**Background**

Job coaters paint doors, panels and frames that hang from an overhead line. Their booths have no free floor beside the line. They need a six-axis painting arm on a shelf in the booth's back wall, working in front of the shelf and below it. We are a specialist maker and sell through dealers, whose fitters install and service the arms.

**Goals**

- Carry 12 kg at the tool face, its centre up to 50 mm ahead of the face and 60 mm off its axis.
- Reach 1,440 mm from the first axis to the wrist's centre.
- Reach 900 mm below the shelf's top, and 600 mm to each side.
- Make sideways strokes at 1.5 m/s, fully stretched and loaded, and reverse within 0.5 s.
- Repeat a path within 0.5 mm.
- Keep position with the power off, also while a fitter does routine service.
- Parts and assembly of the arm: at most 12,000 euros, without controller.

**Constraints**

- 1,200 arms a year; each booth's shelf and gun holder are made to order.
- The shelf spans a recess between walls 1,400 mm apart. The booth is wider in front.
- Arm, gun and shelf together: at most 375 kg.
- Tool face: eight M4 on a 56 mm circle, one 4 mm pin, 50 mm clear bore.
- Three gun hoses, up to 11 mm each, must not hang beside the forearm.
- 17 spare wires and one 8 mm air line for accessories on the outer half of the arm.
- Water-borne paint, no explosive atmosphere. Wrist IP67, the rest IP54.
- Safety to ISO 10218-1.
- We machine, cut and fold sheet, weld, paint and assemble. Foundries, forges, moulders, gear cutters, drive makers and electronics firms supply the rest.

## Design

Link masses below are estimates with their drives: base 30 kg, turret 60, lower arm 14, elbow 17, forearm 9, wrist 3.

## Getting below the shelf

**1. The base is bolted to an upright face.** An arm standing on the shelf has its shoulder 450 mm above it. Shoulder to wrist is 614 + √(200² + 640²) = 1,285 mm, so it gets at most 835 mm below the shelf; the brief asks for 900. With axis 1 level, 232 mm above the shelf's plate, the wrist gets 1,208 mm below. At 30° of swing it is still 1,440 × cos 30° − 232 = 1,015 mm, and 720 mm to the side. The controller therefore limits the swivel to ±30°.

**2. A welded box on two beams carries it.** An 18 mm face, a 5 mm hood and two 10 mm ribs stand on a bolted foot plate. Each 150 × 100 × 4 beam spans 1,400 mm. If one beam took the whole weight and the arm's tipping couple, 5.1 kN at mid-span, it would see 22 MPa and sag 0.2 mm. The section is there for stiffness.

## Weight that hangs on the joints

**3. Iron up to the shoulder, aluminium beyond it.** Stretched out level, the arm and load put about 470 N m on the shoulder. With the same walls in iron, the lower arm's casting would go from about 9 to 24 kg and add 15 × 9.81 × 0.3 = 44 N m, more than the reducer has left. Lower arm, elbow housing, forearm and wrist body are A356. Base and turret are cast iron, since their weight does not load the shoulder.

**4. The lower arm is a closed box.** It passes beside the turret, about 156 mm off the arm's centre plane. The 41 kg beyond it twist it with 41 × 9.81 × 0.156 = 63 N m. An open trough would be simpler to cast but weak in torsion, so the harness has its own channel, walled off from the hollow beam.

## Six drives

**5. Axes 1 to 3 share one layout.** The motor lies on the joint's axis and drives a cycloidal reducer, whose own bearings carry the joint. At 1,440 mm one arcminute is 0.42 mm, so an ordinary planetary gearbox with several arcminutes of play misses the 0.5 mm.

| Axis | Needed, N m | Reducer rated / peak, N m | Motor × ratio, N m |
|---|---|---|---|
| Swivel | 570 | 784 / 1,960 | 8.3 × 128 = 1,062 |
| Shoulder | 470 | 500 / 1,250 | 8.3 × 123 = 1,021 |
| Elbow | 180 | 245 / 612 | 2.9 × 125 = 363 |
| Roll | 21 | 33 / 95 | 1.27 × 1.75 × 50 = 111 |
| Bend | 21 | 22 / 51 | 0.32 × 1.1 × 80 = 28 |
| Turn | 7.1 | 9.8 / 30 | 0.32 × 51 = 16 |

The swivel's need is 300 N m of weight at 30° plus 70 kg m² × 3.9 rad/s² for the reversal. Strokes repeat all day, so this should stay under the rated torque. The shoulder's 500 N m size would be over it, so the swivel has a larger one, 189 mm across. It also takes about 800 N m of tipping. The other figures are for holding still; acceleration draws on the peak ratings.

**6. The cost aim makes motors alike.** Swivel and shoulder use the same 2.6 kW servo, bend and turn the same 100 W one. A smaller swivel motor would do, but would add a type to buy and to stock at dealers.

## Hoses through the forearm

**7. Axis 4 is hollow.** Three 11 mm hoses make a 24 mm bundle, which passes a fixed guide tube of 50 mm bore. Round it turns a strain wave reducer with a 77 mm bore, driven by a belt from a motor at its side. The wrist's wires twist in the 8.5 mm gap between tube and liner. At the far end the gun holder is a ring with a 44 mm opening, its post set to one side and the gun in front of the bore, tilted by 33°. A solid disc would close the wrist's bore, and the hoses would loop about 230 mm below the wrist.

**8. The wrist motors sit in the forearm.** Shafts from motors behind the elbow would take room from the passage that the hoses need. Instead both motors lie across the forearm, and a 6 mm belt runs down each prong of its fork.

**9. The turn axis uses gears round a hollow flange.** The hollow reducer of axis 4 is 142 mm across, the wrist's head only 128. A belt, a bevel pair and a pinion give 3 × 2.5 × 6.8 = 51 to 1 and leave the 50 mm bore clear. An eccentric sleeve and shims set each mesh to 0.02 mm of play, about 2.4 arcminutes at the flange. That moves a point 60 mm off the axis by 0.04 mm.

**10. The bend reducer alone locates the wrist.** The ball bearing in the other cheek floats on its trunnion, so that the forearm's tolerances cannot load the two against each other.

## Wires, paint mist and stops

**11. The harness runs inside where it can.** It crosses axis 1 as a rolling loop of 120 mm radius round the reducer's pedestal, runs through turret and lower arm, and ends at the elbow with the spare wires and the air line. Foam collars close the turret's and the elbow's openings round it.

**12. Position memory.** Every motor has a battery-backed absolute encoder. The board behind the connector plate has two battery sockets, so a fresh pack is plugged in before the old one leaves.

**13. Stops.** All motors have brakes. M16 screw heads in urethane sleeves stop axes 1 to 3 at the ends of their own ranges. For the swivel that is about 170° each way, so on this shelf its ±30° rests on the controller alone. Two more lugs under the turret must meet the base's stop just outside ±30°, lugs and stop sized for the stretched, loaded arm at full speed. At 220°/s that arm brings ½ × 70 kg m² × (3.84 rad/s)² = 516 J. On the sleeve's 6 mm this means 86 kN on average and about twice that at the peak, more than the M16 screw bears, at ±170° too. A buffer with a longer stroke has to be worked out, with lugs and base to match. The shoulder's own stop at −90° needs one too: stretched and loaded, the arm has about 50 kg m² round the shoulder, and at 200°/s it brings ½ × 50 kg m² × (3.49 rad/s)² = 305 J. On the same 6 mm that is 51 kN on average and about twice that at the peak, again too much for an M16 screw. The elbow's stops take about ½ × 12 kg m² × (3.84 rad/s)² = 88 J, or 15 kN on average; whether their screws and the aluminium threads bear twice that has to be worked out.

## Making

- Base, turret, lower arm, elbow housing, forearm, wrist body: sand castings. Cores form the hollows, and patterns suit 1,200 a year and the cost aim better than machining from solid. Related bores of a joint are finished in one set-up.
- Elbow cover, rear cap, forearm covers: gravity die castings, thin and drafted, with milled joint faces.
- Flat covers, plates and brackets: laser-cut sheet, folded where needed.
- Shafts, pulleys, hub, flange and housings: turned; the wrist's own gears are hobbed and hardened.
- Battery holder: injection-moulded. Collars and wire seals: die-cut foam. Guide tube, liner and cable guide: sawn from aluminium tube or extrusion.
- Shelf and support: sawn tube and laser-cut plate, welded. The face is milled after welding, as it locates the arm.
- Bought: motors, reducers, belts, small pulleys, bevel gears, bearings, seals, connectors and gun.

## Assembly and service

1. Build the arm upright on a stand: base, swivel reducer, turret with its hub, motor.
2. Screw both reducers to the lower arm, offer it to the turret, then add the elbow housing.
3. Build the wrist on the bench and set its pinion against the flange gear.
4. Thread the wrist's wires into the bare forearm. Fit the wrist and its bearing housings, set the bevel gears, then add motors and belts.
5. Join the forearm to the elbow. Fit the roll motor, belt, guide tube and rear cap.
6. Lay the harness, grease, close the covers and run in.
7. Hoist the arm onto its support; add gun and hoses.

The wrist's belts lie under the forearm covers, on slotted motor mounts. Brakes and encoders sit on the motors, so with its belt off, roll, bend or turn swings free and loses its zero. Each of the three must get a locking pin at a known angle, pushed in before the belt is slackened; the zero is set again there once the belt is tight. The elbow's rim round the roll reducer is only 4.5 mm thick, and a hole through the fork would open the belt room, so the pins' places have to be worked out. The battery comes out with its own small cover.

## Check against the brief

Still missing from the model below: the extra swivel and shoulder stops with their buffers, the buffer for the shoulder's own stop at −90°, the locking pins, the fixing of the beams' ends and the lighter elbow. All but the beams' fixing, which is settled booth by booth, hold up the arm's release, and so does the test of the hoses, as their drag falls on the bend axis.

- 12 kg: missed until the elbow is lighter; otherwise to be tested. At full stretch the shoulder has 30 N m left, about 4 kg at the elbow, and the elbow as drawn is over its 17 kg. Accessories there come off the payload. The elbow housing's walls must be thinned until the whole elbow weighs 17 + 4 = 21 kg at most. That takes up all 500 N m on estimated masses, so the links must be weighed; if they come out heavier, the shoulder needs a larger reducer. The bend axis has only 1 N m left, and needs a larger reducer if the weighed wrist or the hoses' drag takes more.
- Reach: met, 1,440 mm; 1,015 mm below the shelf (900 asked) and 720 mm to the side (600 asked) at 30°.
- Strokes: to be tested. The torque suffices, 570 of 784 N m, but the swivel reducer's tipping load is still to be checked with its supplier.
- Path within 0.5 mm: to be tested.
- Position memory: missed at a belt change until the locking pins are in; otherwise to be tested.
- Holding with the power off: missed at a belt change until the locking pins are in; otherwise not shown. The shoulder's brake must bear 500 / 123 = 4.1 N m at the motor; each brake's rating has to be checked against its joint's load.
- Recess: not shown. The 1,400 mm beams have no play between the walls; their cut length and the fixing of their ends have to be settled with the booth's builder.
- Tool face, wires and air line: met, with eight M4 on 56 mm, a 4 mm pin and a 50 mm bore; 17 wires and an 8 mm hose end at the elbow.
- Hoses: met beside the forearm. Their 24 mm bundle runs inside it, then through the wrist's 50 mm bore and the gun holder's 44 mm opening to the gun. Their bending, their twist and their drag on the bend axis have to be tested.
- Mass: met, with a budget of 316 kg for the 375 kg allowed. The pieces as drawn come to about 334 kg; most of the excess is in turret and elbow.
- IP67 and IP54: to be tested.
- ISO 10218-1: missed until the stops can take the arm at full speed; otherwise to be tested.
- Cost: not costed. Suppliers' prices at 1,200 a year and our own hours must be added up against the 12,000 euros before release. Sand castings, shared motors and laser-cut covers serve it.

Weak spots:

- The lower arm would meet the front beam at about 139°, and at about 123° when the swivel stands 30° to the arm's own side, so the controller must stop it at 115°. A further shoulder stop has to catch it just beyond that. It needs a buffer too, which has only the 8° up to 123°, or 14 mm at the stops' radius of 102 mm.
- The outside hoses have slack for the painting stroke only. The controller must keep the arm within what they allow, and those limits are still to be worked out.
- The shelf bolts have 10 mm of thread, which limits their tightening to about 200 N m.
- The arm has no explosion protection and must stay with water-borne paint.

design.py (build123d, millimetres) builds the pieces and their assembly, and ends with product, the parts list, where each made piece names the folder of its shop programs. Its other words: bodies: what moves as one, the first standing still; joins: how the copies of a body hold; joints: a tree, each at 0 in the pose drawn; flexible: thin and springy; couples: gears, screws, belts and cables; cables: drawn only; order: each copy with the way it comes from, and how far; show: about six seconds of the product at work; stands: false if it is held, hung or bolted down; mounted: what a wall, door or bench holds; in_place: wound, tied or threaded where it sits; yearly: how many are made in a year; spec: the ratings, loads, sizes and flows of such a product; turn: leaves its place by turning; drives: what moves each axis; tools: tool points with their payload; unit: two parts of one bought reducer or screw; harnesses: wires and cables with their ends, holds and runs, cut to length; tolerances: datums, sizes and fits that matter, by piece. Part 1 of 5:

FILE: design.py
"""Six-axis hollow-wrist arm, 12 kg and 1,440 mm, wall-mounted on a shelf box, with a spray gun.

Links are drawn as on a floor-mounted arm (x forward, y left, z up), each round its own joint; WALL hangs the whole on the support.
"""

import math
from collections import namedtuple
from functools import cache

from build123d import *


# An outline runs anticlockwise through corners (u, v, radius) and round circles; u, v are y, z on an X side, x, z on a Y side, x, y on a Z side.
Round = namedtuple("Round", "u v r")
# Machined features. side: the way that the face looks; level: its coordinate.
Flat = namedtuple("Flat", "name side level outline height")
Bore = namedtuple("Bore", "name side level centre d depth lead", defaults=(0.5,))
Holes = namedtuple("Holes", "name side level spots d depth kind", defaults=("drill",))
Contour = namedtuple("Contour", "name side level outline depth roughing", defaults=((),))
Slot = namedtuple("Slot", "name side level ends width depth")
BackFace = namedtuple("BackFace", "name side level centre d depth")  # it looks away from side, and is cut through its bore
Grooves = namedtuple("Grooves", "name side level count tooth depth")
Turned = namedtuple("Turned", "outside inside", defaults=([],))  # profiles of (diameter, z) or (diameter, z, chamfer), z rising
Servo = namedtuple("Servo", "frame flange pcd hole holes pilot pilot_h shaft shaft_l stator brake length")
Cycloid = namedtuple("Cycloid", "flange body carrier length flange_t case_pcd case_screws case_screw carrier_pcd carrier_screw first_stage crank_r throw needle post")
Bearing = namedtuple("Bearing", "bore outer width")
Tooth = namedtuple("Tooth", "pitch land back r depth")  # land and back of the belt from its pitch line; radius and depth of a pulley's groove
Pulley = namedtuple("Pulley", "teeth tooth width key hub foot seat recess")
Key = namedtuple("Key", "shaft width in_shaft in_hub start end")


def polar(radius, angle, centre=(0, 0)):
    return centre[0] + radius * math.cos(math.radians(angle)), centre[1] + radius * math.sin(math.radians(angle))


def bolt_circle(d, count, start=0.0, centre=(0, 0)):
    return [polar(d / 2, start + 360 * k / count, centre) for k in range(count)]


def box(u0, u1, v0, v1, r=0):
    return [(u0, v0, r), (u1, v0, r), (u1, v1, r), (u0, v1, r)]


def disc(d):
    return [Round(0, 0, d / 2)]


def grid(us, vs):
    return [(u, v) for u in us for v in vs]


def belt_centres(length, tooth, small, large):
    """Distance between the axes of two pulleys of these teeth in a belt of that length."""
    b = length - tooth.pitch * (small + large) / 2
    return (b + math.sqrt(b * b - 2 * ((large - small) * tooth.pitch / math.pi) ** 2)) / 4


def pulley_d(count, tooth):
    return round(count * tooth.pitch / math.pi - 2 * tooth.land, 2)


# ---- Skeleton
AXIS_HEIGHT = 1193  # axis 1 above the tip of the gun's pointer
SHOULDER_X, SHOULDER_Z = 155, 450
ARM_LENGTH, ROLL_Z, WRIST_X, FLANGE_X = 614, 200, 640, 100
ROOT_X = 267  # forearm root ahead of axis 3
FORK = WRIST_X - ROOT_X
SHOULDER, ELBOW, ROLL, TIP, CENTRE = (SHOULDER_X, SHOULDER_Z), (0, ARM_LENGTH), (0, ROLL_Z), (FORK, 0), (0, 0)

# ---- Shop standards
DRAFT, STOCK, SHEET, CUTTER_R = 1.2, 3, 2, 10
PITCH = {3: 0.5, 4: 0.7, 5: 0.8, 6: 1, 8: 1.25, 10: 1.5, 12: 1.75, 16: 2}
CLEAR = {3: 3.4, 4: 4.5, 5: 5.5, 6: 6.6, 8: 9, 10: 11, 12: 13.5, 16: 18}
CAP_HEAD = {3: (5.5, 2.5), 4: (7, 3), 5: (8.5, 4), 6: (10, 5), 8: (13, 6), 10: (16, 8), 12: (18, 10), 16: (24, 14)}  # ISO 4762: head, key
BUTTON_HEAD = {3: (5.7, 1.65, 2), 4: (7.6, 2.2, 2.5), 5: (9.5, 2.75, 3)}  # ISO 7380: head, height, key
HTD_3M, HTD_5M = Tooth(3, 0.38, 0.8, 0.95, 1.25), Tooth(5, 0.57, 1.1, 1.6, 2.2)  # round-tooth belts and pulleys, ISO 13050 H
CLOSE_FIT, FIT, EASY_FIT = 0.01, 0.04, 0.15  # play of a pilot, taken off the shaft
PRESS = 0.01  # interference of a bearing's tight ring
EDGE_BREAK = 0.3  # on the cut edges that a hand meets, where a piece is too large to tumble

# ---- Motors and reducers
MAIN_SERVO = Servo(130, 12, 145, 9, 4, 110, 6, 22, 55, 112, 144, 188.5)
ELBOW_SERVO = MAIN_SERVO._replace(stator=84, brake=116, length=160)
ROLL_SERVO = Servo(60, 6, 70, 5.5, 4, 50, 3, 14, 17, 68, 96, 114)
WRIST_SERVO = Servo(40, 5, 46, 4.3, 2, 30, 2.5, 8, 22, 52, 88, 109)
SERVO_KEYS = {22: Key(22, 6, 3.5, 2.8, -51, -19), 14: Key(14, 5, 3, 2.3, -16.5, -4.5), 8: Key(8, 3, 1.8, 1.4, -20, -6)}  # by shaft
SWIVEL_CYCLOID = Cycloid(189, 160, 140, 74, 15, 175, 16, 8, 108, 10, 3.2, 39, 1.2, 5, 24)
SHOULDER_CYCLOID = Cycloid(165, 137, 110, 73, 12, 151, 12, 8, 84, 10, 3.075, 31, 1, 4.5, 18)
ELBOW_CYCLOID = Cycloid(133, 113, 94, 62, 15, 123, 16, 5, 70, 8, 3.125, 27, 0.8, 3.5, 16)
CARRIER_SCREWS, NEEDLES = 9, 40
SUN_D, PLANET_T, JOURNAL_D, JOURNAL_L, POST_SPIGOT, DISC_GAP = 20, 7, 10, 8, 4, 0.5
# Axes 1 to 3 share one stack: depths below the motor's face
PILOT_DEPTH, POCKET_DEPTH, CARRIER_DEPTH, CASE_DEPTH, SHROUD_DEPTH, SEAT_DEPTH = 7, 20, 38, 43, 53, 75
POCKET_D, INPUT_HOLE, GREASE_GAP, SUN_DEPTH, DISC_DEPTH, DISC_T = 104, 40, 3, 88, 64, 10
CORD, GLAND = 2, 1.6  # O-rings: cord, depth of their glands
CARRIER_RING, CASE_RINGS, CAP_RING, CHEEK_RING, SPIGOT_RING = 44, (156, 132, 110), 110, 72, 48  # and their bores
HOLD_DEPTH = DISC_DEPTH + 2 * DISC_T
INPUT_SEAL = Bearing(35, 52, 7)
PAD_D, STOP_SCREW, STOP_THREAD, STOP_BOSS = 36, 16, 28, 40  # a stop is the head of a cap screw in a urethane sleeve
MOUNT_H, MOUNT_SEAT, MOUNT_SLOT, CLINCH_HOLE = 8, 3, 9, 5.4  # cable tie mounts; on sheet they are screwed to M4 clinch nuts
POWER_PLUG, ENCODER_PLUG, COUPLING = (23, 24, 17, 36), (12, 15, 13, 28), 6  # thread, diameter, height of the cable, length
PLUG_TURNS = (-60, 0), (180, 180), (150, 180)  # where the power and the encoder plug of axes 1 to 3 point
FOOT_WASHER, SWIVEL_WASHER, ELBOW_WASHER, EARTH_WASHER = (17, 30, 3), (10.5, 20, 2), (8.4, 16, 1.6), (5.3, 10, 0.6)
END_WASHER, PULLEY_WASHER, ROLL_WASHER, BEND_SPACER = (3.2, 12, 1), (4.3, 16, 1), (5.3, 20, 1.5), (8.05, 10, 2)

# ---- Base
FOOT, FOOT_H, FOOT_BOLTS = 151, 20, grid((-130, 130), (-130, 130))
FOOT_SEAT, FOOT_PIN, FOOT_PINS = 18, (16, 30), grid((-98, 98), (-134, 134))  # two of the four reamed holes take a dowel
DRUM_R, DRUM_H, COLLAR_R, BASE_H = 150.5, 140, 146, 164
BASE_REAR, BOX_FRONT, BOX_HALF, NECK_HALF = -243, -152, 148, 100
BASE_WALL, BASE_FLOOR, PEDESTAL_R, PEDESTAL_HOLLOW = 7, 10, 100, 39
DATUM_HALF, DATUM_OUT = 30, 153
STOP_X, STOP_Z = -166, 146
STOP_BLOCK, STOP_BLOCK_H = box(-200, -185, -22, 22, 5), 173
SWIVEL_FACE = 164  # the swivel motor's flange
PEDESTAL_Z = SWIVEL_FACE - SEAT_DEPTH
BASE_OPENING = box(-131, 131, 19, 125, 12)
PLATE_SCREWS = grid((-138, -10, 138), (12, 132))
LOOP_R, LOOP_FIXED, LOOP_MOVING = 120, 165, 160  # the harness' rolling loop: radius, and angles of its two ties
SWIVEL_INLET, SWIVEL_OUTLET, OUTLET_Z = (-40, 54), (-72, 0), 132  # grease goes in through a rib of the base and comes out beside the motor
BASE_EARTH, BASE_EARTH_X = (-30, 28), -215

# ---- Turret
SKIRT_R, SKIRT_Z, TRAY_Z, TRAY_TOP, TURRET_HALF, TURRET_WALL = 155, 166, 177, 260, 180, 6
TRAY = [(-160, -TURRET_HALF, 6), (40, -TURRET_HALF, 6), (40, 0, 6), (36, 174, 6), (-168, 174, 14), (-172, 96, 8), (-208, 93, 10), (-246, -28, 228), (-163, -158, 30)]
TRAY_LEAN = 22  # the tray's rear wall leans in by this toward the base
COWL = [  # z, x from, x to, y from, y to, fullness
    (172, -120, 169, -171, 171, 2.2), (205, -120, 173, -173, 173, 2.2), (240, -110, 183, -169, 172, 2.25), (275, -90, 194, -152, 164, 2.3), (308, -50, 204, -123, 147, 2.4),
    (338, -5, 213, -86, 118, 2.5), (360, 36, 220, -56, 80, 2.7), (376, 64, 225, -42, 38, 3), (398, 80, 230, -38, 12, 4)]
COWL_SLOPE = ((-42, TRAY_TOP + STOCK), (78, 383))  # the slanted rim behind the shoulder, x and z
CROWN_ROOM, CROWN_X = [(-29, 315, 0), (130, 315, 0), (76, 347, 80), (28, 364, 30), (-29, 364, 12)], (70, 200)  # the dome is hollow up to the root of the shoulder's plate
SHOULDER_FACE, SHOULDER_BACK = 10, 10 - SHROUD_DEPTH
SHOULDER_PLATE = [(68, 330, 5), (196, 300, 5), Round(*SHOULDER, 88)]
WELL = [Round(0, 0, 85), Round(0, 82, 42)]
SIDE_COVER = [(-160, 258, 3), (-160, 183, 40), (38, 183, 35), (84, 268, 14), (14, 310, 6), (-42, 258, 10)]
SIDE_SCREWS = [(-152, 250), (-143, 203), (-70, 190), (20, 192), (72, 259), (-8, 277), (-70, 251)]
MOUTH, MOUTH_ANGLE, MOUTH_FLOOR = (24, 259), 54, -128  # where the harness is tied, and the way it leaves
SIDE_POCKET = [(-144, 244, 8), (-144, 222, 8), (-122, 198, 8), (12, 198, 14), (92, 308, 3), (50, 338, 3), (-19, 244, 10)]
MOUTH_WALLS, MOUTH_SILL = [(-45, 180, 0), (11, 180, 0), (113, 320, 0), (-45, 320, 0)], 17
TRAY_OPENING = [(-146, -160, 12), (-84, -160, 10), (-84, -70, 20), (-100, -30, 40), (-100, 50, 10), (-198, 50, 14), (-206, -40, 80)]
TRAY_COVER = [(-160, -TURRET_HALF, 6), (-70, -TURRET_HALF, 4), (-70, -62, 4), (-88, -25, 60), (-88, 62, 4), (-150, 62, 4), (-150, 93, 4), (-208, 93, 10), (-246, -28, 228), (-163, -158, 30)]
TRAY_SCREWS = [(-140, -171), (-79, -171), (-78, -80), (-98, 56), (-201, 82), (-219, 0), (-198, -76)]
GUIDE_X, GUIDE_Y, GUIDE_R, GUIDE_BORE, GUIDE_H, GUIDE_HALF, GUIDE_FOOT = -109, (66, 172), 27, 34, 26, 39, 5
GUIDE_SCREWS = grid((GUIDE_X - 33, GUIDE_X + 33), (80, 158))
TRAY_FLOOR, TRAY_TIE, TRAY_TIE_ANGLE = TRAY_Z + 2 + TURRET_WALL, (-103, -108), -65
DRAINS = [(0, 113), (-168, 10), (-120, -140)]  # of the well and the tray; the turret is also screwed to the mill's table by them
LIFTING_HOLES, LIFTING_BOSS = [(-40, -116), (-40, 140)], 27
LEFT_COVER, LEFT_WINDOW, LEFT_SCREWS = box(-148, -30, 186, 254, 8), box(-130, -48, 198, 242, 10), grid((-140, -38), (194, 246))
DOG = [(150, -10, 2), (173, -10, 3), (175, 0, 3), (173, 10, 3), (150, 10, 2), (149, 0, 2)]
DOG_GAP = 3  # over the cast boss of the base's stop
SHOULDER_PADS = [polar(102, a, SHOULDER) for a in (228.5, 284)]
ARM_RELIEF, LUG_RELIEF = Round(85, 409, 80), Round(*polar(130, 307, SHOULDER), 40)  # the dome clears the lower arm until a stop's sleeve is flat
HUB_D, HUB_BODY, HUB_PILOT, HUB_FLANGE, HUB_POCKET = 206, 170, 174, 12, 80
HUB_SCREWS = [(x, y) for x, y in bolt_circle(190, 12, 15) if y < 80]  # none under the well's lobe

# ---- Lower arm
ARM_ROWS = [  # z, x from, x to, y from, y to
    (-25, -80, 78, -107, -66), (10, -92, 85, -109, -64), (50, -103, 72, -121, -66), (100, -110, 47, -160, -81), (150, -113, 26, -185, -108), (200, -113, 14, -193.5, -118), (250, -113, 12, -193.5, -119),
    (300, -113, 12, -193.5, -119), (350, -113, 12, -193.5, -119), (400, -111, 13, -193.5, -119), (450, -105, 18, -193, -118), (500, -93, 31, -175, -106), (550, -80, 49, -146, -90), (595, -73, 64, -132, -86), (635, -62, 60, -127, -88)]
ARM_EDGES = (18, 10)  # rear and front
ARM_WALL, ARM_OUTSIDE, ARM_FLOOR = 8, -189, -141
CHANNEL_WALL, CORE_WEB, CORE_HOLES, ARM_EARTH = 6, (228, 402), grid((-50,), (255, 315, 375)), (-65, 285)  # the beam is a closed box round the harness' channel
SHOULDER_SEAT, ELBOW_FACE = SHOULDER_FACE - SEAT_DEPTH, -12
ELBOW_SEAT = ELBOW_FACE - SEAT_DEPTH
ARM_HUBS = [(CENTRE, 91, SHOULDER_SEAT, -111, 56), (ELBOW, 75, ELBOW_SEAT, -130, 40)]  # centre, radius, seat, outside, radius of the crown
CHANNEL = [(-58, 62, 22), (22, 62, 22), (-25, 195, 120), (-25, 440, 120), (14, 556, 18), (-52, 556, 18), (-75, 440, 150), (-75, 180, 150)]
ARM_COVER = [(-101, 146, 8), (-7, 150, 8), (-7, 470, 8), (-96, 484, 8)]
ARM_COVER_SCREWS = [(-90, 210), (-15, 222), (-89, 436), (-15, 424)]
ARM_TIES = [(-50, 205), (-50, 425)]
ARM_LUGS = [([(-90, 85, 5), (-47, 85, 6), (-47, 150, 6), (-118, 150, 5)], 80), ([(-123, 474, 5), (-56, 474, 6), (-56, 543, 6), (-102, 543, 5)], 70)]  # they meet the stop pads
ARM_GREASE = [(-40, -22), (40, 0), (-34, ARM_LENGTH + 22), (36, ARM_LENGTH)]

# ---- Elbow housing
NECK = [Round(0, 0, 80), (250, 130, 10), (120, 200, 10), (92, 114, 10), (42, 84, 14), (-58, 84, 8)]
NECK_Y, NECK_EDGE, ELBOW_WALL = (-50, 37), 12, 7
NECK_ROOM = [(92, 26, 14), (222, 128, 10), (118, 150, 10), (92, 94, 10)]
MOTOR_RECESS = box(-110, 80, -130, 124, 12)
BARREL_R, BARREL_X = 77, (90, ROOT_X - 2)
BARREL_BORE, BULKHEAD_X, BULKHEAD_BORE, MOUTH_BORE = 128, (209, 221), 108, 145
SIDE_BOX = [(BARREL_X[0], 106, 10), (247, 106, 48), (247, 273, 48), (BARREL_X[0], 273, 16)]
SIDE_BOX_Y, SIDE_BOX_FLOOR = -140, -69
SIDE_OPENING = [(99, 146, 6), (126, 146, 10), (152, 116, 6), (239, 116, 42), (239, 263, 42), (99, 263, 14)]
COVER_SCREWS = [(112, 267), (196, 267.5), (239.5, 242), (243, 158), (196, 111), (94.5, 168)]
ELBOW_COVER = [(BARREL_X[0], 130, 6), (78, 117, 3), (118, 80, 3), (143, 106, 10), (247, 106, 48), (247, 273, 48), (BARREL_X[0], 273, 24)]
DOME, DOME_Y, DOME_LEAN, DOME_EDGE, COVER_LIP, COVER_WALL = [(92, 110, 24), (243, 110, 45), (243, 269, 45), (92, 269, 30)], -188, 14, 12, 6, 4
SNOUT, SNOUT_ANGLE, SNOUT_Y, SNOUT_R = (98, 99), 47, -170, 28
SHUT_OFF = 3.5  # lean of the snout's mouth, where the die's halves shut on each other
SNOUT_TIE = polar(24, SNOUT_ANGLE, SNOUT)
TOP_PAD, TOP_PAD_Z, TOP_PAD_HOLES = [Round(137, -52, 12), (151, 0, 90), Round(137, 52, 12), (123, 0, 90)], 284, [(137, -52), (137, 52)]
ELBOW_PADS = [polar(88, a) for a in (8, 68)]
NECK_PLATE, NECK_WINDOW = [(90, 8, 10), (198, 108, 10), (90, 108, 14)], [(104, 42, 8), (160, 94, 8), (104, 94, 8)]
NECK_SCREWS, NECK_GROMMET, GROMMET_HOLE, GROMMET_BORE = [(97, 30), (174, 101), (99, 99)], (120, 78), 12, 8
USER_SOCKET, AIR_PORT = (-104, 135), (-90, 250)
USER_HOLE, USER_PITCH, AIR_HOLE, AIR_THREAD = 29, 29.4, 22, 20  # MIL-DTL-5015 shell 20; bulkhead union with an Rc 3/8 port
USER_SCREWS = bolt_circle(USER_PITCH * math.sqrt(2), 4, 45, USER_SOCKET)
CAP_PCD, CAP_X, CAP_R, CAP_SPIGOT_H = 140, 67, 62, 3
CAP_WALL, CAP_SEAT, TUBE_SCREWS = 5, BARREL_BORE + 4, grid((0,), (ROLL_Z - 46, ROLL_Z + 46))
CAP_OVAL = [Round(*TUBE_SCREWS[0], 8), Round(*ROLL, 34), Round(*TUBE_SCREWS[1], 8), Round(*ROLL, 34)]
WRAP_R, COLLAR_T, SNOUT_COLLAR, MOUTH_COLLAR = 19.5, 8, -23, 15  # foam collars shut snout and mouth round the harness, this far along from its ties
NOTCH_W, NOTCH_DEPTH, NOTCH_WIRE, NOTCH_SEAL_T = 12, 27, 20, 10  # cover and cap lift off the wrist's wires, which pass through foam seals
CAP_BOSS, CAP_WIRE_X, COVER_WIRE_Y = box(-78, -38, ROLL_Z - 31, ROLL_Z + 31, 8), BARREL_X[0] - NOTCH_WIRE, SIDE_BOX_Y - NOTCH_WIRE
DUCT_T, DUCT_X, DUCT_Y, DUCT_HALF, DUCT_FLANGE = 1.5, 44, (-184, -79), 27, 13
DUCT_EDGE, DUCT_FOOT_Y, DUCT_SCREWS = 85, (-129, -107), grid((-118,), (ROLL_Z - 35, ROLL_Z + 35))
# Roll drive
ROLL_TEETH, ROLL_BELT, ROLL_BELT_W, ROLL_BELT_X = (32, 56), 445, 9, 108
ROLL_MOTOR_X, ROLL_MOTOR_Y = 123, -belt_centres(ROLL_BELT, HTD_5M, *ROLL_TEETH)
ROLL_BRACKET_T, ROLL_BRACKET_SCREWS = 4, grid((150, 186), (ROLL_Z - 42, ROLL_Z + 42))
ROLL_SHIM = 1.5  # the belt is tensioned by thicker or thinner shims under the bracket
ROLL_BRACKET_FOOT, ROLL_BRACKET_L, ROLL_BRACKET_HALF, ROLL_BRACKET_RELIEF = ROLL_MOTOR_Y - SIDE_BOX_FLOOR + ROLL_SHIM, 70, 50, 32
ROLL_OUTPUT_D, ROLL_OUTPUT_PCD, ROLL_OUTPUT_W, ROLL_PILOT = 142, 132, 22, 100
ROLL_HOUSING_D, ROLL_HOUSING_PCD, ROLL_INPUT_D, ROLL_INPUT_PCD, ROLL_INPUT_L, ROLL_BORE = 124, 116, 106, 98, 50, 77
ROLL_NOSE_BEARING, ROLL_NOSE_X = Bearing(84, 98, 12), ROOT_X - 10  # the reducer's second input bearing: it shares the belt's pull, and its seal shuts the grease in
PASSAGE, GUIDE_TUBE_D, GUIDE_TUBE_X = 50, 55, (62, ROOT_X + 36)
TUBE_BUSH = Bearing(GUIDE_TUBE_D, 60, 20)
TUBE_FLANGE_T, LINER_GUIDE_T = 4, 6
ROLL_GREASE_X, ROLL_WAYS = sum(BULKHEAD_X) / 2, (0, 90)  # inlet and outlet, between the reducer's screws

# ---- Forearm
RIGHT_FACE, LEFT_FACE, RIGHT_OUT, LEFT_OUT, RIGHT_TIP, LEFT_TIP = -76, 85, -86.5, 94.5, 57, 50
PRONG_IN, PRONG_FLOOR, ROOT_WALL, COVER_SEAT = 66, 71, 28, 4
FORK_GAP = [(168, -38, 38), (270, -PRONG_IN, 260), (460, -PRONG_IN, 3), (460, PRONG_IN, 3), (270, PRONG_IN, 260), (168, 38, 38)]
TUNNEL, TUNNEL_X = box(-44, 44, -100, 28, 26), 36
GUSSET = [(-STOCK, -80, 0), (8, -80, 0), (78, 4, 0), (78, 80, 0), (-STOCK, 80, 0)]
MOTOR_ROOM, MOTOR_WEBS = box(ROOT_WALL, 148, 33, 86, 6), (-56, 64)
WEB_STOCK, WEB_SEATS = 2, (box(16, 118, 39, 85, CUTTER_R), box(63, 165, 39, 85, CUTTER_R))
PRONG_PADS, PRONG_PAD_R, PRONG_PAD_Z = grid((208,), (-60, 60)), 8, (-16, 87)  # threads for hose clips, under and on each prong
WEB_POCKET = [(15, 36, 6), (166, 32, 6), (166, 84, 6), (120, 91, 20), (15, 91, 8)]
WRIST_MOTOR_Z, BEND_BELT, TURN_BELT, SMALL_TEETH, BEND_TEETH, TURN_TEETH = 62, 702, 642, 20, 22, 60
BEND_KEY = Key(8, 2, 1.2, 1, 69, 77)  # DIN 6885 A
SMALL_PULLEY, BEND_PULLEY = Pulley(SMALL_TEETH, HTD_3M, 6, SERVO_KEYS[8], 14, -17.5, 1.3, 12.5), Pulley(BEND_TEETH, HTD_3M, 6, BEND_KEY, 14, -9.5, 1.3, 12.5)
ROLL_MOTOR_PULLEY = Pulley(ROLL_TEETH[0], HTD_5M, ROLL_BELT_W, SERVO_KEYS[14], 26, -11, 2.3, 21)
BEND_CENTRES, TURN_CENTRES = belt_centres(BEND_BELT, HTD_3M, SMALL_TEETH, BEND_TEETH), belt_centres(TURN_BELT, HTD_3M, SMALL_TEETH, TURN_TEETH)
BEND_MOTOR, TURN_MOTOR = [(FORK - math.sqrt(c * c - WRIST_MOTOR_Z**2), WRIST_MOTOR_Z) for c in (BEND_CENTRES, TURN_CENTRES)]
MOUNT_T, MOUNT_SCREWS, TAKE_UP = 4, (-31, 42), 5  # the slots slacken the belt enough to lift it over a flange
BEND_BOSS_Y, BEND_BOSS_D, BEND_SPIGOT, BEND_PCD = -57, 72, 52, 62
TRUNNION_D, TRUNNION_FLANGE, TRUNNION_PCD = 44, 64, 55
WIRE_ROOM_X, WRIST_WIRE_Z, WRIST_WIRE_HOLE, WRIST_BUNDLE = 23, 36.5, 10, 7

# ---- Wrist
HEAD_HALF, HEAD_X, HEAD_SCREWS = 64, (45, 88), grid((-50, 50), (-50, 50))
CHEEK_IN, RIGHT_CHEEK, LEFT_CHEEK, RIGHT_CHEEK_R, LEFT_CHEEK_R = 25, -56, 64.2, 51, 46
BOSS_D, BOSS_H, PLATE_D, TOOL_PCD, TOOL_THREAD, TOOL_PIN = 62, 5, 100, 56, 8, 6
# Inside the wrist
BEND_SEAT, BEND_RING_D, BEND_RING_W, BEND_RING_PCD, BEND_SPLINE_D = -37, 90, 14, 83, 70
FRONT_SEAL, REAR_SEAL, FLANGE_BEARING = Bearing(100, 110, 5), Bearing(64, 74, 6), Bearing(70, 100, 13)
CHEEK_BEARING, PINION_BEARING, BEND_BEARING = Bearing(40, 52, 7), Bearing(8, 14, 4), Bearing(8, 16, 5)
INNER_BEARING, OUTER_BEARING = Bearing(17, 26, 5), Bearing(15, 28, 7)
NEEDLE_BEARING_BORE = 10  # shaft diameter, inside the needles
NEEDLE_BEARING_OD = 14  # outside diameter, once pressed in
NEEDLE_BEARING_L = 10  # width
NEEDLE_BEARING_NEEDLE = 1.5  # needle diameter
NEEDLE_BEARING_N = 18  # needles
NEEDLE_BEARING_WALL = 0.5  # cup wall
REAR_SEAL_X, GEAR_X, FLANGE_BEARING_X, FRONT_SEAL_X, CAP_SPIGOT = 49, (58, 67), 71, 89.5, 114
MODULE, PINION_TEETH, GEAR_TEETH, SHIFT, BEVEL_TEETH, BEVEL_FACE = 0.8, 15, 102, 0.25, (14, 35), 4.5
PINION_Y = MODULE * (PINION_TEETH + GEAR_TEETH) / 2
PINION_BEARINGS_X, WRIST_GREASE, BEVEL_WAY, BEND_INLET, BEND_OUTLET = (22, 47), (64, -20), (38.5, -16), (0, -32.5), (18, 0)
# Both meshes of axis 6 are lapped in pairs and set to 0.02 of play: the bevels by a shim behind each, the pinion by turning its eccentric sleeve
BACKLASH, GEAR_SHIM, PINION_SHIM = 0.01, (8.05, 10, 0.2), (6.05, 12, 0.2)
SLEEVE_D, SLEEVE_CENTRE, SLEEVE_X, SLEEVE_EARS = 17, (0, 0.2), (PINION_BEARINGS_X[0], GEAR_X[0] - 2, GEAR_X[0] - 0.5), ((85, 115), (245, 275))
SLEEVE_AT = PINION_Y, SLEEVE_CENTRE[1]
SLEEVE_SLOTS, SLEEVE_SCREWS = [[polar(12.25, a, SLEEVE_CENTRE) for a in ear] for ear in SLEEVE_EARS], [polar(12, sum(ear) / 2, SLEEVE_AT) for ear in SLEEVE_EARS]

# ---- Turned pieces
HUB = Turned(
    [(HUB_BODY, SWIVEL_FACE - CASE_DEPTH + 1, 1), (HUB_BODY, SKIRT_Z - HUB_FLANGE), (HUB_D, SKIRT_Z - HUB_FLANGE, 1), (HUB_D, SKIRT_Z, 0.5), (HUB_PILOT - EASY_FIT, SKIRT_Z), (HUB_PILOT - EASY_FIT, SKIRT_Z + 4, 0.8)],
    [(d, SWIVEL_FACE - depth, lead) for d, depth, lead in (
        (SWIVEL_CYCLOID.carrier, CASE_DEPTH - 1, 0.5), (SWIVEL_CYCLOID.carrier, CARRIER_DEPTH, 0), (CARRIER_RING + 2 * CORD, CARRIER_DEPTH, 0), (CARRIER_RING + 2 * CORD, CARRIER_DEPTH - GLAND, 0),
        (INPUT_HOLE, CARRIER_DEPTH - GLAND, 0.5), (INPUT_HOLE, POCKET_DEPTH + 8, 0), (INPUT_SEAL.outer, POCKET_DEPTH + 8, 0), (INPUT_SEAL.outer, POCKET_DEPTH, 0.5), (HUB_POCKET, POCKET_DEPTH, 0), (HUB_POCKET, PILOT_DEPTH, 0),
        (MAIN_SERVO.pilot, PILOT_DEPTH, 0), (MAIN_SERVO.pilot, 0, 0.5), (HUB_PILOT - 6, 0, 0), (HUB_PILOT - 6, -6, 0.5))])
ROLL_INPUT_X, ROLL_NECK, LINER_D, LINER_WALL, LINER_X = ROOT_X - ROLL_INPUT_L, 84, 75, 1.5, (94 - ROOT_X, 8)
ROLL_PULLEY_D, TURN_PULLEY_D = pulley_d(ROLL_TEETH[1], HTD_5M), pulley_d(TURN_TEETH, HTD_3M)
ROLL_PULLEY_X, TURN_PULLEY_Y, BEND_BELT_Y, TURN_BELT_Y = (ROLL_BELT_X - 6, ROLL_BELT_X + 6), (81, 89), -77, 85
ROLL_PULLEY = Turned(
    [(ROLL_PULLEY_D, ROLL_PULLEY_X[0], 0.5), (ROLL_PULLEY_D, ROLL_PULLEY_X[1]), (ROLL_NECK - 1, ROLL_PULLEY_X[1] + 3), (ROLL_NECK - 1, ROLL_INPUT_X - 4), (ROLL_INPUT_D, ROLL_INPUT_X - 4, 0.5), (ROLL_INPUT_D, ROLL_INPUT_X, 0.5), (ROLL_NECK - FIT, ROLL_INPUT_X), (ROLL_NECK - FIT, ROLL_INPUT_X + 3, 0.5)],
    [(ROLL_BORE, ROLL_PULLEY_X[0], 0.5), (ROLL_BORE, ROLL_INPUT_X + 3, 0.5)])
LINER_RING = Turned([(ROLL_PILOT - EASY_FIT, 3.3, 0.5), (ROLL_PILOT - EASY_FIT, 8, 0.5)], [(LINER_D + 0.1, 3.3, 0.5), (LINER_D + 0.1, 8, 0.5)])
BEND_HOUSING = Turned([(BEND_SPIGOT - FIT, 55, 0.5), (BEND_SPIGOT - FIT, 67), (69, 67, 0.3), (69, 70, 0.3)], [(16 - PRESS, 55, 0.3), (16 - PRESS, 60.5), (14, 60.5), (14, 62.5), (16 - PRESS, 62.5), (16 - PRESS, 67.5, 0.3), (20, 67.5), (20, 70, 0.3)])
BEND_BEARINGS_Y, GENERATOR_Y, PULLEY_SEAT_Y, FLAT = (55.5, 62.5), 44, 87, 0.5
BEND_SHAFT = Turned([(8, 44.2, 0.4), (8, 53.5), (10.5, 53.5), (10.5, 55.5), (8, 55.5), (8, 78, 0.5)])
SPIGOT_GROOVE = BEND_SPIGOT - 2 * GLAND, 59, 61.5
JOURNAL, FLOAT = CHEEK_BEARING.bore - FIT / 2, 0.6  # g6: the cheek bearing slides on it, and the reducer alone locates the wrist
TRUNNION = Turned(
    [(JOURNAL, 57, 0.5), (JOURNAL, 64 + FLOAT), (TRUNNION_D - FIT / 2, 64 + FLOAT, 0.5), (TRUNNION_D - FIT / 2, 74), (TRUNNION_FLANGE, 74, 0.3), (TRUNNION_FLANGE, 79, 0.3)],
    [(34, 57, 0.5), (34, 61), (26, 61, 0.4), (26, 69), (23.5, 69), (23.5, 72), (28 - PRESS, 72), (28 - PRESS, 79, 0.4)])
CIRCLIP_GROOVE, TURN_BEARINGS_Y = (27.2, 62.7, 64), (57, 64, 72)  # DIN 472 for a 26 bore
INPUT_SHAFT = Turned([(19, 62, 0.3), (19, 64), (17, 64), (17, 72, 0.3), (15, 72), (15, 78.8, 0.3), (10, 78.8), (10, 86.8, 0.4)])
SHANK_D, SHANK_L, SHANK_SCREW_Y = 6, 11, 70.2
PULLEY_KEY, BEVEL_KEY = Key(10, 3, 1.8, 1.4, 81, 87), Key(8, 2, 1.2, 1, 8, 18)  # DIN 6885 A
KEYWAY = Slot("keyway", "+X", PULLEY_KEY.shaft / 2, [(0, PULLEY_KEY.end + 4), (0, PULLEY_KEY.start + PULLEY_KEY.width / 2)], PULLEY_KEY.width, PULLEY_KEY.in_shaft)
TURN_PULLEY = Turned([(18.5, 79, 0.3), (18.5, TURN_PULLEY_Y[0]), (TURN_PULLEY_D, TURN_PULLEY_Y[0], 0.3), (TURN_PULLEY_D, TURN_PULLEY_Y[1], 0.3)], [(10, 79, 0.4), (10, PULLEY_SEAT_Y), (18, PULLEY_SEAT_Y), (18, TURN_PULLEY_Y[1], 0.3)])
PINION_D, GEAR_D = round(MODULE * (PINION_TEETH + 2 + 2 * SHIFT), 2), round(MODULE * (GEAR_TEETH + 2 - 2 * SHIFT), 2)
PINION_X, BEVEL_SCREW_X = (GEAR_X[0], GEAR_X[1] + 1), 14
PINION_SHAFT = Turned([(8, 6, 0.5), (8, 26), (10, 26, 0.3), (10, PINION_X[0]), (PINION_D, PINION_X[0], 0.3), (PINION_D, PINION_X[1], 0.6)])
SLEEVE = Turned(  # as turned; it is then ground round SLEEVE_CENTRE
    [(SLEEVE_D + 0.5, SLEEVE_X[0], 0.8), (SLEEVE_D + 0.5, SLEEVE_X[1]), (32, SLEEVE_X[1]), (32, SLEEVE_X[2])],
    [(PINION_BEARING.outer - PRESS, SLEEVE_X[0], 0.3), (PINION_BEARING.outer - PRESS, SLEEVE_X[0] + PINION_BEARING.width), (12.4, SLEEVE_X[0] + PINION_BEARING.width, 0.1), (12.4, PINION_BEARINGS_X[1], 0.1),
     (NEEDLE_BEARING_OD - PRESS, PINION_BEARINGS_X[1]), (NEEDLE_BEARING_OD - PRESS, SLEEVE_X[2], 0.3)])
GEAR_PCD, GEAR_BACK, GEAR_JOINT = 57, 48.5, 73
NIP, NIP_BAND = 0.15, 0.02  # gear and cap stop short by this, so that their screws clamp the flange bearing's rings
CAP_GROOVE = CAP_SPIGOT - 2 * GLAND, 82, 84.5
FLANGE_GEAR = Turned(
    [(REAR_SEAL.bore, GEAR_BACK, 0.5), (REAR_SEAL.bore, GEAR_X[0]), (GEAR_D, GEAR_X[0], 0.5), (GEAR_D, GEAR_X[1], 0.3), (76, GEAR_X[1]), (76, FLANGE_BEARING_X), (FLANGE_BEARING.bore - CLOSE_FIT, FLANGE_BEARING_X), (FLANGE_BEARING.bore - CLOSE_FIT, GEAR_JOINT - NIP, 0.4)],
    [(PASSAGE, GEAR_BACK, 0.5), (PASSAGE, GEAR_JOINT - NIP, 0.3)])
FLANGE = Turned(
    [(FLANGE_BEARING.bore, GEAR_JOINT, 0.5), (FLANGE_BEARING.bore, 84), (76, 84), (76, 88), (PLATE_D, 88, 0.8), (PLATE_D, FLANGE_X - BOSS_H, 0.4), (BOSS_D, FLANGE_X - BOSS_H), (BOSS_D, FLANGE_X, 0.2)],
    [(PASSAGE, GEAR_JOINT, 0.3), (PASSAGE, FLANGE_X, 0.2)])
CAP_BLANK, CAP_END, CAP_FACE = 157, FLANGE_BEARING_X + 0.5, 94
WRIST_CAP = Turned(
    [(CAP_SPIGOT - CLOSE_FIT, CAP_END, 0.8), (CAP_SPIGOT - CLOSE_FIT, HEAD_X[1] + NIP), (CAP_BLANK, HEAD_X[1] + NIP), (CAP_BLANK, CAP_FACE), (116, CAP_FACE), (116, 96, 0.5)],
    [(FLANGE_BEARING.outer, CAP_END, 0.5), (FLANGE_BEARING.outer, 84), (93, 84), (93, 87), (104, 87), (104, FRONT_SEAL_X), (FRONT_SEAL.outer, FRONT_SEAL_X), (FRONT_SEAL.outer, 96, 0.8)])

# ---- Connector plate, seen in y and z
PLATE, PLATE_T = box(-146, 146, 4, 139, 5), 5
SOCKETS = [((113, 68), 56, 68), ((54, 72), 80, 94)]  # encoder and power: centre, length of the housing, distance of its screws
SOCKET_W, SOCKET_H, SOCKET_BACK, HOOD_H, GLAND_H, AIR_BACK, AIR_ELBOW = 34, 22, 12, 46, 18, 22, 8.5
SOCKET_FLANGE, USER_FLANGE, GLANDS = 4, 3, (24, 36)  # M20 and M32 cable glands, across flats
BASE_USER, BASE_AIR, EARTH = (-3, 50), (6, 102), (-118, 115)
BASE_USER_SCREWS = bolt_circle(USER_PITCH * math.sqrt(2), 4, 45, BASE_USER)
BLANK_PLATE, BLANK_WINDOW, BLANK_SCREWS = box(-85, -26, 73, 117, 3), box(-74, -37, 82, 108, 4), grid((-80, -31), (79, 111))
BATTERY_COVER = [(-127, 9, 3), (-29, 9, 3), (-29, 67, 3), (-97, 67, 5), (-97, 101, 3), (-141, 101, 3), (-141, 24, 3)]
BATTERY_WINDOW, BATTERY_SCREWS = box(-124, -46, 21, 62, 3), [(-35, 23), (-35, 61), (-134, 38), (-103, 95)]
BATTERY_AT, BATTERY_L, BATTERY_W, BATTERY_H, BATTERY_LEADS = (-85, 40), 52, 30, 15, (20, 0)  # two AA lithium cells side by side in a sleeve
HOLDER_WALL, HOLDER_PLAY, HOLDER_SCREWS = 2, 0.8, [(-32.5, 0), (32.5, 0)]
BOARD_AT, BOARD_SIZE, BOARD_T, BOARD_HOLES, STANDOFF = (-55, 97), (84, 50), 1.6, grid((-36, 36), (-19, 19)), 15

# ---- Shipping bracket, support and shelf
BRACKET_T, BRACKET_X, BRACKET_TOP, BRACKET_ARCH, BRACKET_FOOT = 5, (-69, -24), 372, 325, 19
SUPPORT_X, SUPPORT_HALF, SUPPORT_DEPTH, SUPPORT_WALL, SUPPORT_FACE, WELD_GAP = (-191, 220), 321, 400, 5, 18, 0.5
FOOT_PLATE, FOOT_WINDOW, FOOT_PLATE_T, SHELF_BOLTS = box(-418, 418, -420, 150, 5), box(-270, 270, -320, -60, 30), 12, [*grid((-375, -125, 125, 375), (125,)), *grid((-375, 375), (-135, -395))]
RIB, RIB_T, RIB_Y = [(30, 0, 0), (SUPPORT_X[1], 0, 0), (SUPPORT_X[1], 130, 0), (SUPPORT_X[1] - 8, 130, 0), (30, 8, 0)], 10, (-280, 280)
BEAM, BEAM_WALL, BEAM_Z, CROSS_Y = (150, 100), 4, (110, -380), (-360, 360)
CROSS_LENGTH = BEAM_Z[0] - BEAM_Z[1] - BEAM[1]
BEAM_LENGTH = 1400  # the shelf runs on to the booth's walls

# ---- Spray gun, in the wrist's frame
TOOL_DISC = Turned(  # open in the middle for the hoses
    [(PASSAGE - FIT, FLANGE_X - 2, 0.5), (PASSAGE - FIT, FLANGE_X), (94, FLANGE_X, 0.3), (94, FLANGE_X + 5, 0.5)],
    [(44, FLANGE_X - 2, 0.5), (44, FLANGE_X + 5, 0.5)])
POST_T, GUN_AT, GUN_TILT, GUN_HALF, GUN_SCREWS = 8, (182, 18), 33, 18, (-9, 9)
POST = [(FLANGE_X + 5, 22, 0), (140, 22, 12), (164, 5, 8), (200, 5, 8), (200, 38, 8), (FLANGE_X + 5, 38, 0)]  # it stands beside the hoses
GUN_BACK, GUN_FRONT = 24, 22
GUN_PORTS, GUN_PORT_TILT, GUN_PORT_L = [(-6, -8), (-6, 8), (9, 0)], 25, 34
CONDUIT_D, HOSE_D = 34, 11
TURRET_HOSE_TIE, ARM_HOSE_TIE = ((14, 216), 54), ((-31, 446), 108)  # place on the cover, and the way the hoses run
POINTER_D, POINTER_AT, POINTER_GRIP, POINTER_LEAD, POINTER_BEND, POINTER_R, POINTER_L, POINTER_TURN = 3, (-16, -10), 12, 14, 16, 10, 200, 180


def forearm_outline(tip):
    return [(0, -15, 4), (56, -15, 20), (100, 15, 70), (312, -36, 80), Round(*TIP, tip), (335, 56, 80), (122, 101, 200), (0, 101, 22)]


def forearm_screws(tip):
    return [(9, -6), (9, 30), (13, 89), (104, 93), (205, 75.5), (290, 57.5), polar(tip - 8, 40, TIP), polar(tip - 8, -65, TIP), (270, -18), (160, 8.5)]


def motor_side_cuts(side, face, centre, cycloid):
    """What a casting gets on the motor's side of axes 1 to 3: pilot, screw pocket, seal seat and the carrier's seat."""
    back, way = ("-" if side[0] == "+" else "+") + side[1], 1 if side[0] == "+" else -1
    pocket, shroud = face - way * POCKET_DEPTH, face - way * SHROUD_DEPTH
    return [
        Bore("motor pilot", side, face, centre, MAIN_SERVO.pilot, PILOT_DEPTH),
        Bore("screw pocket", side, face - way * PILOT_DEPTH, centre, POCKET_D, POCKET_DEPTH - PILOT_DEPTH, 0),
        Bore("seal seat", side, pocket, centre, INPUT_SEAL.outer, INPUT_SEAL.width + 1),
        Bore("input hole", side, pocket - way * (INPUT_SEAL.width + 1), centre, INPUT_HOLE, CARRIER_DEPTH - POCKET_DEPTH - INPUT_SEAL.width, 0),
        Holes("carrier screws", side, pocket, bolt_circle(cycloid.carrier_pcd, CARRIER_SCREWS, 0, centre), CLEAR[cycloid.carrier_screw], CARRIER_DEPTH - POCKET_DEPTH),
        Holes("motor screws", side, face, bolt_circle(MAIN_SERVO.pcd, 4, 45, centre), 8, 16, "tap"),
        Bore("case relief", back, shroud, centre, cycloid.body + 4, SHROUD_DEPTH - CASE_DEPTH + 1, 0),
        Bore("carrier seat", back, face - way * (CASE_DEPTH - 1), centre, cycloid.carrier, CASE_DEPTH - 1 - CARRIER_DEPTH),
        Bore("O-ring seat", back, face - way * CARRIER_DEPTH, centre, CARRIER_RING + 2 * CORD, GLAND, 0),
    ]


def keyway(side, key):
    return Slot("keyway", side, (1 if side[0] == "+" else -1) * key.shaft / 2, [(0, key.start + key.width / 2), (0, key.end - key.width / 2)], key.width, key.in_shaft)


def grease_port(name, side, level, spot, depth):
    """An M6 thread for a plug or a nipple, and the way on from it."""
    return [Holes(f"{name} grease", side, level, [spot], 6, 8, "tap"), Holes(f"{name} grease way", side, level, [spot], 4.8, depth)]


def case_pocket(cycloid):
    """Depth of the cast grease room below a reducer's seat."""
    return CARRIER_DEPTH + cycloid.length + GREASE_GAP - SEAT_DEPTH


def case_side_cuts(name, side, seat, centre, cycloid):
    """What a casting gets where a cycloidal reducer's case is screwed on."""
    return [
        Bore(f"{name} seat", side, seat, centre, cycloid.body, case_pocket(cycloid) - 6, 0.8),
        Holes(f"{name} screws", side, seat, bolt_circle(cycloid.case_pcd, cycloid.case_screws, 0, centre), cycloid.case_screw, cycloid.case_screw + 7, "tap"),
    ]


# ---- What is machined on each casting
BASE_CUTS = [
    Flat("mounting face", "-Z", 0, box(-270, 175, -175, 175, CUTTER_R), 8),
    Holes("foot bolts", "-Z", 0, FOOT_BOLTS, CLEAR[16], FOOT_H + 1),
    Holes("dowel holes", "-Z", 0, FOOT_PINS, FOOT_PIN[0] + 0.03, FOOT_H + 1, "ream"),
    Holes("tie screw", "-Z", 0, [polar(LOOP_R, LOOP_FIXED)], 4, BASE_FLOOR + 2, "tap"),
    Flat("rim", "+Z", BASE_H, [Round(0, 0, COLLAR_R + 4)], STOP_BLOCK_H - BASE_H),
    Flat("pedestal", "+Z", PEDESTAL_Z, [Round(0, 0, PEDESTAL_R + 4)], STOCK),
    Holes("bolt seats", "+Z", FOOT_H, FOOT_BOLTS, 32, FOOT_H - FOOT_SEAT, "mill"),
    *case_side_cuts("swivel case", "+Z", PEDESTAL_Z, CENTRE, SWIVEL_CYCLOID),
    Holes("pad screw", "+Z", STOP_Z, [(STOP_X, 0)], STOP_SCREW, STOP_THREAD, "tap"),
    Flat("connector face", "-X", BASE_REAR, box(-165, 165, -15, 155, CUTTER_R), 12),
    Holes("plate screws", "-X", BASE_REAR, PLATE_SCREWS, 5, 10, "tap"),
    Holes("earth seat", "-X", BASE_EARTH_X - 2, [BASE_EARTH], 14, 2, "mill"),
    Holes("earth screw", "-X", BASE_EARTH_X, [BASE_EARTH], 5, 10, "tap"),
    Holes("swivel grease", "-Y", -COLLAR_R, [SWIVEL_INLET], 10, 17, "tap"),
    Holes("swivel grease way", "-Y", -COLLAR_R, [SWIVEL_INLET], 8, 88),
    Holes("drain", "+X", DATUM_OUT, [(0, BASE_FLOOR + 4)], 6, 13),  # lowest on the wall
]
HUB_CUTS = [
    Holes("counterbores", "+Z", SWIVEL_FACE, bolt_circle(SWIVEL_CYCLOID.carrier_pcd, CARRIER_SCREWS), SWIVEL_WASHER[1] + 1, POCKET_DEPTH, "mill"),
    *(cut for cut in motor_side_cuts("+Z", SWIVEL_FACE, CENTRE, SWIVEL_CYCLOID) if isinstance(cut, Holes)),
    Holes("turret screws", "+Z", SKIRT_Z, HUB_SCREWS, CLEAR[8], HUB_FLANGE),
    *grease_port("outlet", "+Z", SWIVEL_FACE, SWIVEL_OUTLET, SWIVEL_FACE - OUTLET_Z),
    Holes("grease way plug", "-X", -HUB_BODY / 2, [(0, OUTLET_Z)], 8, 10, "tap"),
    Holes("grease way", "-X", -HUB_BODY / 2, [(0, OUTLET_Z)], 6, (HUB_BODY - INPUT_HOLE) / 2 + 1),
]
TURRET_CUTS = [
    Flat("underside", "-Z", SKIRT_Z, [Round(0, 0, 148)], 21),
    Bore("hub pilot", "-Z", SKIRT_Z, CENTRE, HUB_PILOT, 5),
    Holes("hub screws", "-Z", SKIRT_Z, HUB_SCREWS, 8, 15, "tap"),
    Holes("loop tie", "-Z", SKIRT_Z, [polar(LOOP_R, LOOP_MOVING)], 4, 9, "tap"),
    Holes("tray tie", "-Z", SKIRT_Z, [TRAY_TIE], 4, TRAY_FLOOR + 2 - SKIRT_Z, "tap"),
    Holes("drains", "-Z", SKIRT_Z, DRAINS, CLEAR[6], TRAY_FLOOR + 9 - SKIRT_Z),
    Flat("tray top", "+Z", TRAY_TOP, box(-250, -22, -200, 200, CUTTER_R), 26),
    Holes("tray screws", "+Z", TRAY_TOP, TRAY_SCREWS, 5, 10, "tap"),
    Holes("guide screws", "+Z", TRAY_TOP, GUIDE_SCREWS, 5, 10, "tap"),
    Holes("lifting holes", "+Z", TRAY_TOP, LIFTING_HOLES, 10, 17, "tap"),
    Flat("motor face", "+Y", SHOULDER_FACE, box(55, 255, SHOULDER_Z - 68, 580, CUTTER_R), 26),
    Flat("left cover face", "+Y", TURRET_HALF - 4, box(-165, -15, 170, 270, CUTTER_R), 10),
    Holes("left screws", "+Y", TURRET_HALF - 4, LEFT_SCREWS, 5, 13, "tap"),
    Flat("side cover face", "-Y", -TURRET_HALF, box(-180, 105, 165, 330, CUTTER_R), 10),
    Holes("side screws", "-Y", -TURRET_HALF, SIDE_SCREWS, 5, 12, "tap"),
    Holes("mouth tie", "-Y", MOUTH_FLOOR, [MOUTH], 4, 12, "tap"),
    Flat("reducer face", "-Y", SHOULDER_BACK, [Round(*SHOULDER, 121)], 62),
    Flat("arm relief", "-Y", SHOULDER_SEAT, [ARM_RELIEF], 36),
    Flat("lug relief", "-Y", SHOULDER_BACK, [LUG_RELIEF], 20),
    *motor_side_cuts("+Y", SHOULDER_FACE, SHOULDER, SHOULDER_CYCLOID),
    Holes("pad screws", "-Y", SHOULDER_BACK, SHOULDER_PADS, STOP_SCREW, STOP_THREAD, "tap"),
]
ARM_CUTS = [
    Flat("shoulder face", "+Y", SHOULDER_SEAT, [Round(*CENTRE, 86)], 23),
    *case_side_cuts("shoulder case", "+Y", SHOULDER_SEAT, CENTRE, SHOULDER_CYCLOID),
    Flat("elbow face", "+Y", ELBOW_SEAT, [Round(*ELBOW, 70)], 33),
    *case_side_cuts("elbow case", "+Y", ELBOW_SEAT, ELBOW, ELBOW_CYCLOID),
    Flat("cover face", "-Y", ARM_OUTSIDE, box(-125, 25, 125, 505, CUTTER_R), 10),
    Holes("cover screws", "-Y", ARM_OUTSIDE, ARM_COVER_SCREWS, 5, 14, "tap"),
    Holes("tie screws", "-Y", ARM_FLOOR, ARM_TIES, 4, 9, "tap"),
    Holes("earth seat", "-Y", ARM_FLOOR - 4, [ARM_EARTH], 14, 2, "mill"),
    Holes("earth screw", "-Y", ARM_FLOOR - 2, [ARM_EARTH], 5, CHANNEL_WALL + 4, "tap"),
    Holes("shoulder grease", "-Y", ARM_HUBS[0][3] - 6, ARM_GREASE[:2], 8, 16, "tap"),
    Holes("elbow grease", "-Y", ARM_HUBS[1][3] - 6, ARM_GREASE[2:], 8, 24, "tap"),
]

ELBOW_CUTS = [
    Flat("motor face", "+Y", ELBOW_FACE, box(-100, 72, -125, 72, CUTTER_R), 14),
    Flat("shroud", "-Y", ELBOW_FACE - SHROUD_DEPTH, [Round(0, 0, 72)], STOCK),
    *motor_side_cuts("+Y", ELBOW_FACE, CENTRE, ELBOW_CYCLOID),
    Holes("neck screws", "+Y", NECK_Y[1], NECK_SCREWS, 4, 9, "tap"),
    Holes("pad screws", "-Y", NECK_Y[0], ELBOW_PADS, STOP_SCREW, STOP_THREAD, "tap"),
    Flat("cover face", "-Y", SIDE_BOX_Y, box(62, 265, 64, 290, CUTTER_R), 10),
    Holes("cover screws", "-Y", SIDE_BOX_Y, COVER_SCREWS, 4, 10, "tap"),
    Holes("snout tie", "-Y", SIDE_BOX_Y, [SNOUT_TIE], 4, 10, "tap"),
    Flat("bracket seat", "-Y", SIDE_BOX_FLOOR, box(112, 204, ROLL_Z - 53, ROLL_Z + 54, CUTTER_R), 2),
    Holes("bracket screws", "-Y", SIDE_BOX_FLOOR, ROLL_BRACKET_SCREWS, 5, 10, "tap"),
    Flat("front face", "+X", BARREL_X[1], [Round(*ROLL, 84)], 10),
    Bore("mouth", "+X", BARREL_X[1], ROLL, MOUTH_BORE, BARREL_X[1] - BULKHEAD_X[1] - 3),
    Bore("reducer seat", "+X", BULKHEAD_X[1] + 3, ROLL, ROLL_HOUSING_D, 3),
    Bore("bulkhead bore", "+X", BULKHEAD_X[1], ROLL, BULKHEAD_BORE, BULKHEAD_X[1] - BULKHEAD_X[0] + 1, 0),
    Holes("reducer screws", "+X", BULKHEAD_X[1], bolt_circle(ROLL_HOUSING_PCD, 12, 15, ROLL), CLEAR[4], BULKHEAD_X[1] - BULKHEAD_X[0]),
    BackFace("screw seat", "+X", BULKHEAD_X[0], ROLL, BARREL_BORE - 2, 4),
    Holes("reducer ways", "+X", BULKHEAD_X[1], [polar(ROLL_HOUSING_PCD / 2, a, ROLL) for a in ROLL_WAYS], CLEAR[4], BULKHEAD_X[1] - ROLL_GREASE_X),
    Flat("rear face", "-X", BARREL_X[0], box(-130, 95, 114, 295, CUTTER_R), 8),
    Bore("cap seat", "-X", BARREL_X[0], ROLL, CAP_SEAT, CAP_SPIGOT_H + LINER_GUIDE_T),
    Holes("cap screws", "-X", BARREL_X[0], bolt_circle(CAP_PCD, 4, 45, ROLL), 4, 8, "tap"),
    Bore("user socket", "-X", BARREL_X[0], USER_SOCKET, USER_HOLE, 12, 0),
    Holes("socket screws", "-X", BARREL_X[0], USER_SCREWS, 3, 10, "tap"),
    Bore("air port", "-X", BARREL_X[0], AIR_PORT, AIR_HOLE, 12, 0),
    Holes("duct screws", "-X", BARREL_X[0], DUCT_SCREWS, 4, 10, "tap"),
    Flat("equipment pad", "+Z", TOP_PAD_Z, box(110, 165, -80, 80, CUTTER_R), 8),
    Holes("equipment threads", "+Z", TOP_PAD_Z, TOP_PAD_HOLES, 8, 14, "tap"),
    Holes("inlet grease", "+Y", BARREL_R, [(ROLL_GREASE_X, ROLL_Z)], 6, 17, "tap"),
    Holes("outlet grease", "+Z", ROLL_Z + BARREL_R, [(ROLL_GREASE_X, 0)], 6, 17, "tap"),
]
ELBOW_COVER_CUTS = [
    Flat("joint face", "+Y", SIDE_BOX_Y, box(60, 265, 60, 290, CUTTER_R), STOCK),
    Holes("screws", "+Y", SIDE_BOX_Y, COVER_SCREWS, CLEAR[4], COVER_SEAT),
    Slot("wire notch", "+Y", SIDE_BOX_Y, [(80, ROLL_Z), (106, ROLL_Z)], NOTCH_W, NOTCH_DEPTH),
]
REAR_CAP_CUTS = [
    Flat("spigot end", "+X", BARREL_X[0] + CAP_SPIGOT_H, box(-95, 95, ROLL_Z - 95, ROLL_Z + 95, CUTTER_R), STOCK),
    Contour("spigot", "+X", BARREL_X[0] + CAP_SPIGOT_H, [Round(*ROLL, (CAP_SEAT - EASY_FIT) / 2)], CAP_SPIGOT_H, (0.3,)),
    Bore("tube seat", "+X", CAP_X + CAP_WALL, ROLL, GUIDE_TUBE_D + 0.1, CAP_X + CAP_WALL + 1 - GUIDE_TUBE_X[0]),
    Holes("tube screws", "+X", CAP_X + CAP_WALL, TUBE_SCREWS, CLEAR[4], CAP_X + CAP_WALL - GUIDE_TUBE_X[0]),
    Holes("screws", "+X", BARREL_X[0], bolt_circle(CAP_PCD, 4, 45, ROLL), CLEAR[4], COVER_SEAT),
    Slot("wire notch", "+X", BARREL_X[0], [(-88, ROLL_Z), (-70, ROLL_Z)], NOTCH_W, NOTCH_DEPTH),
]
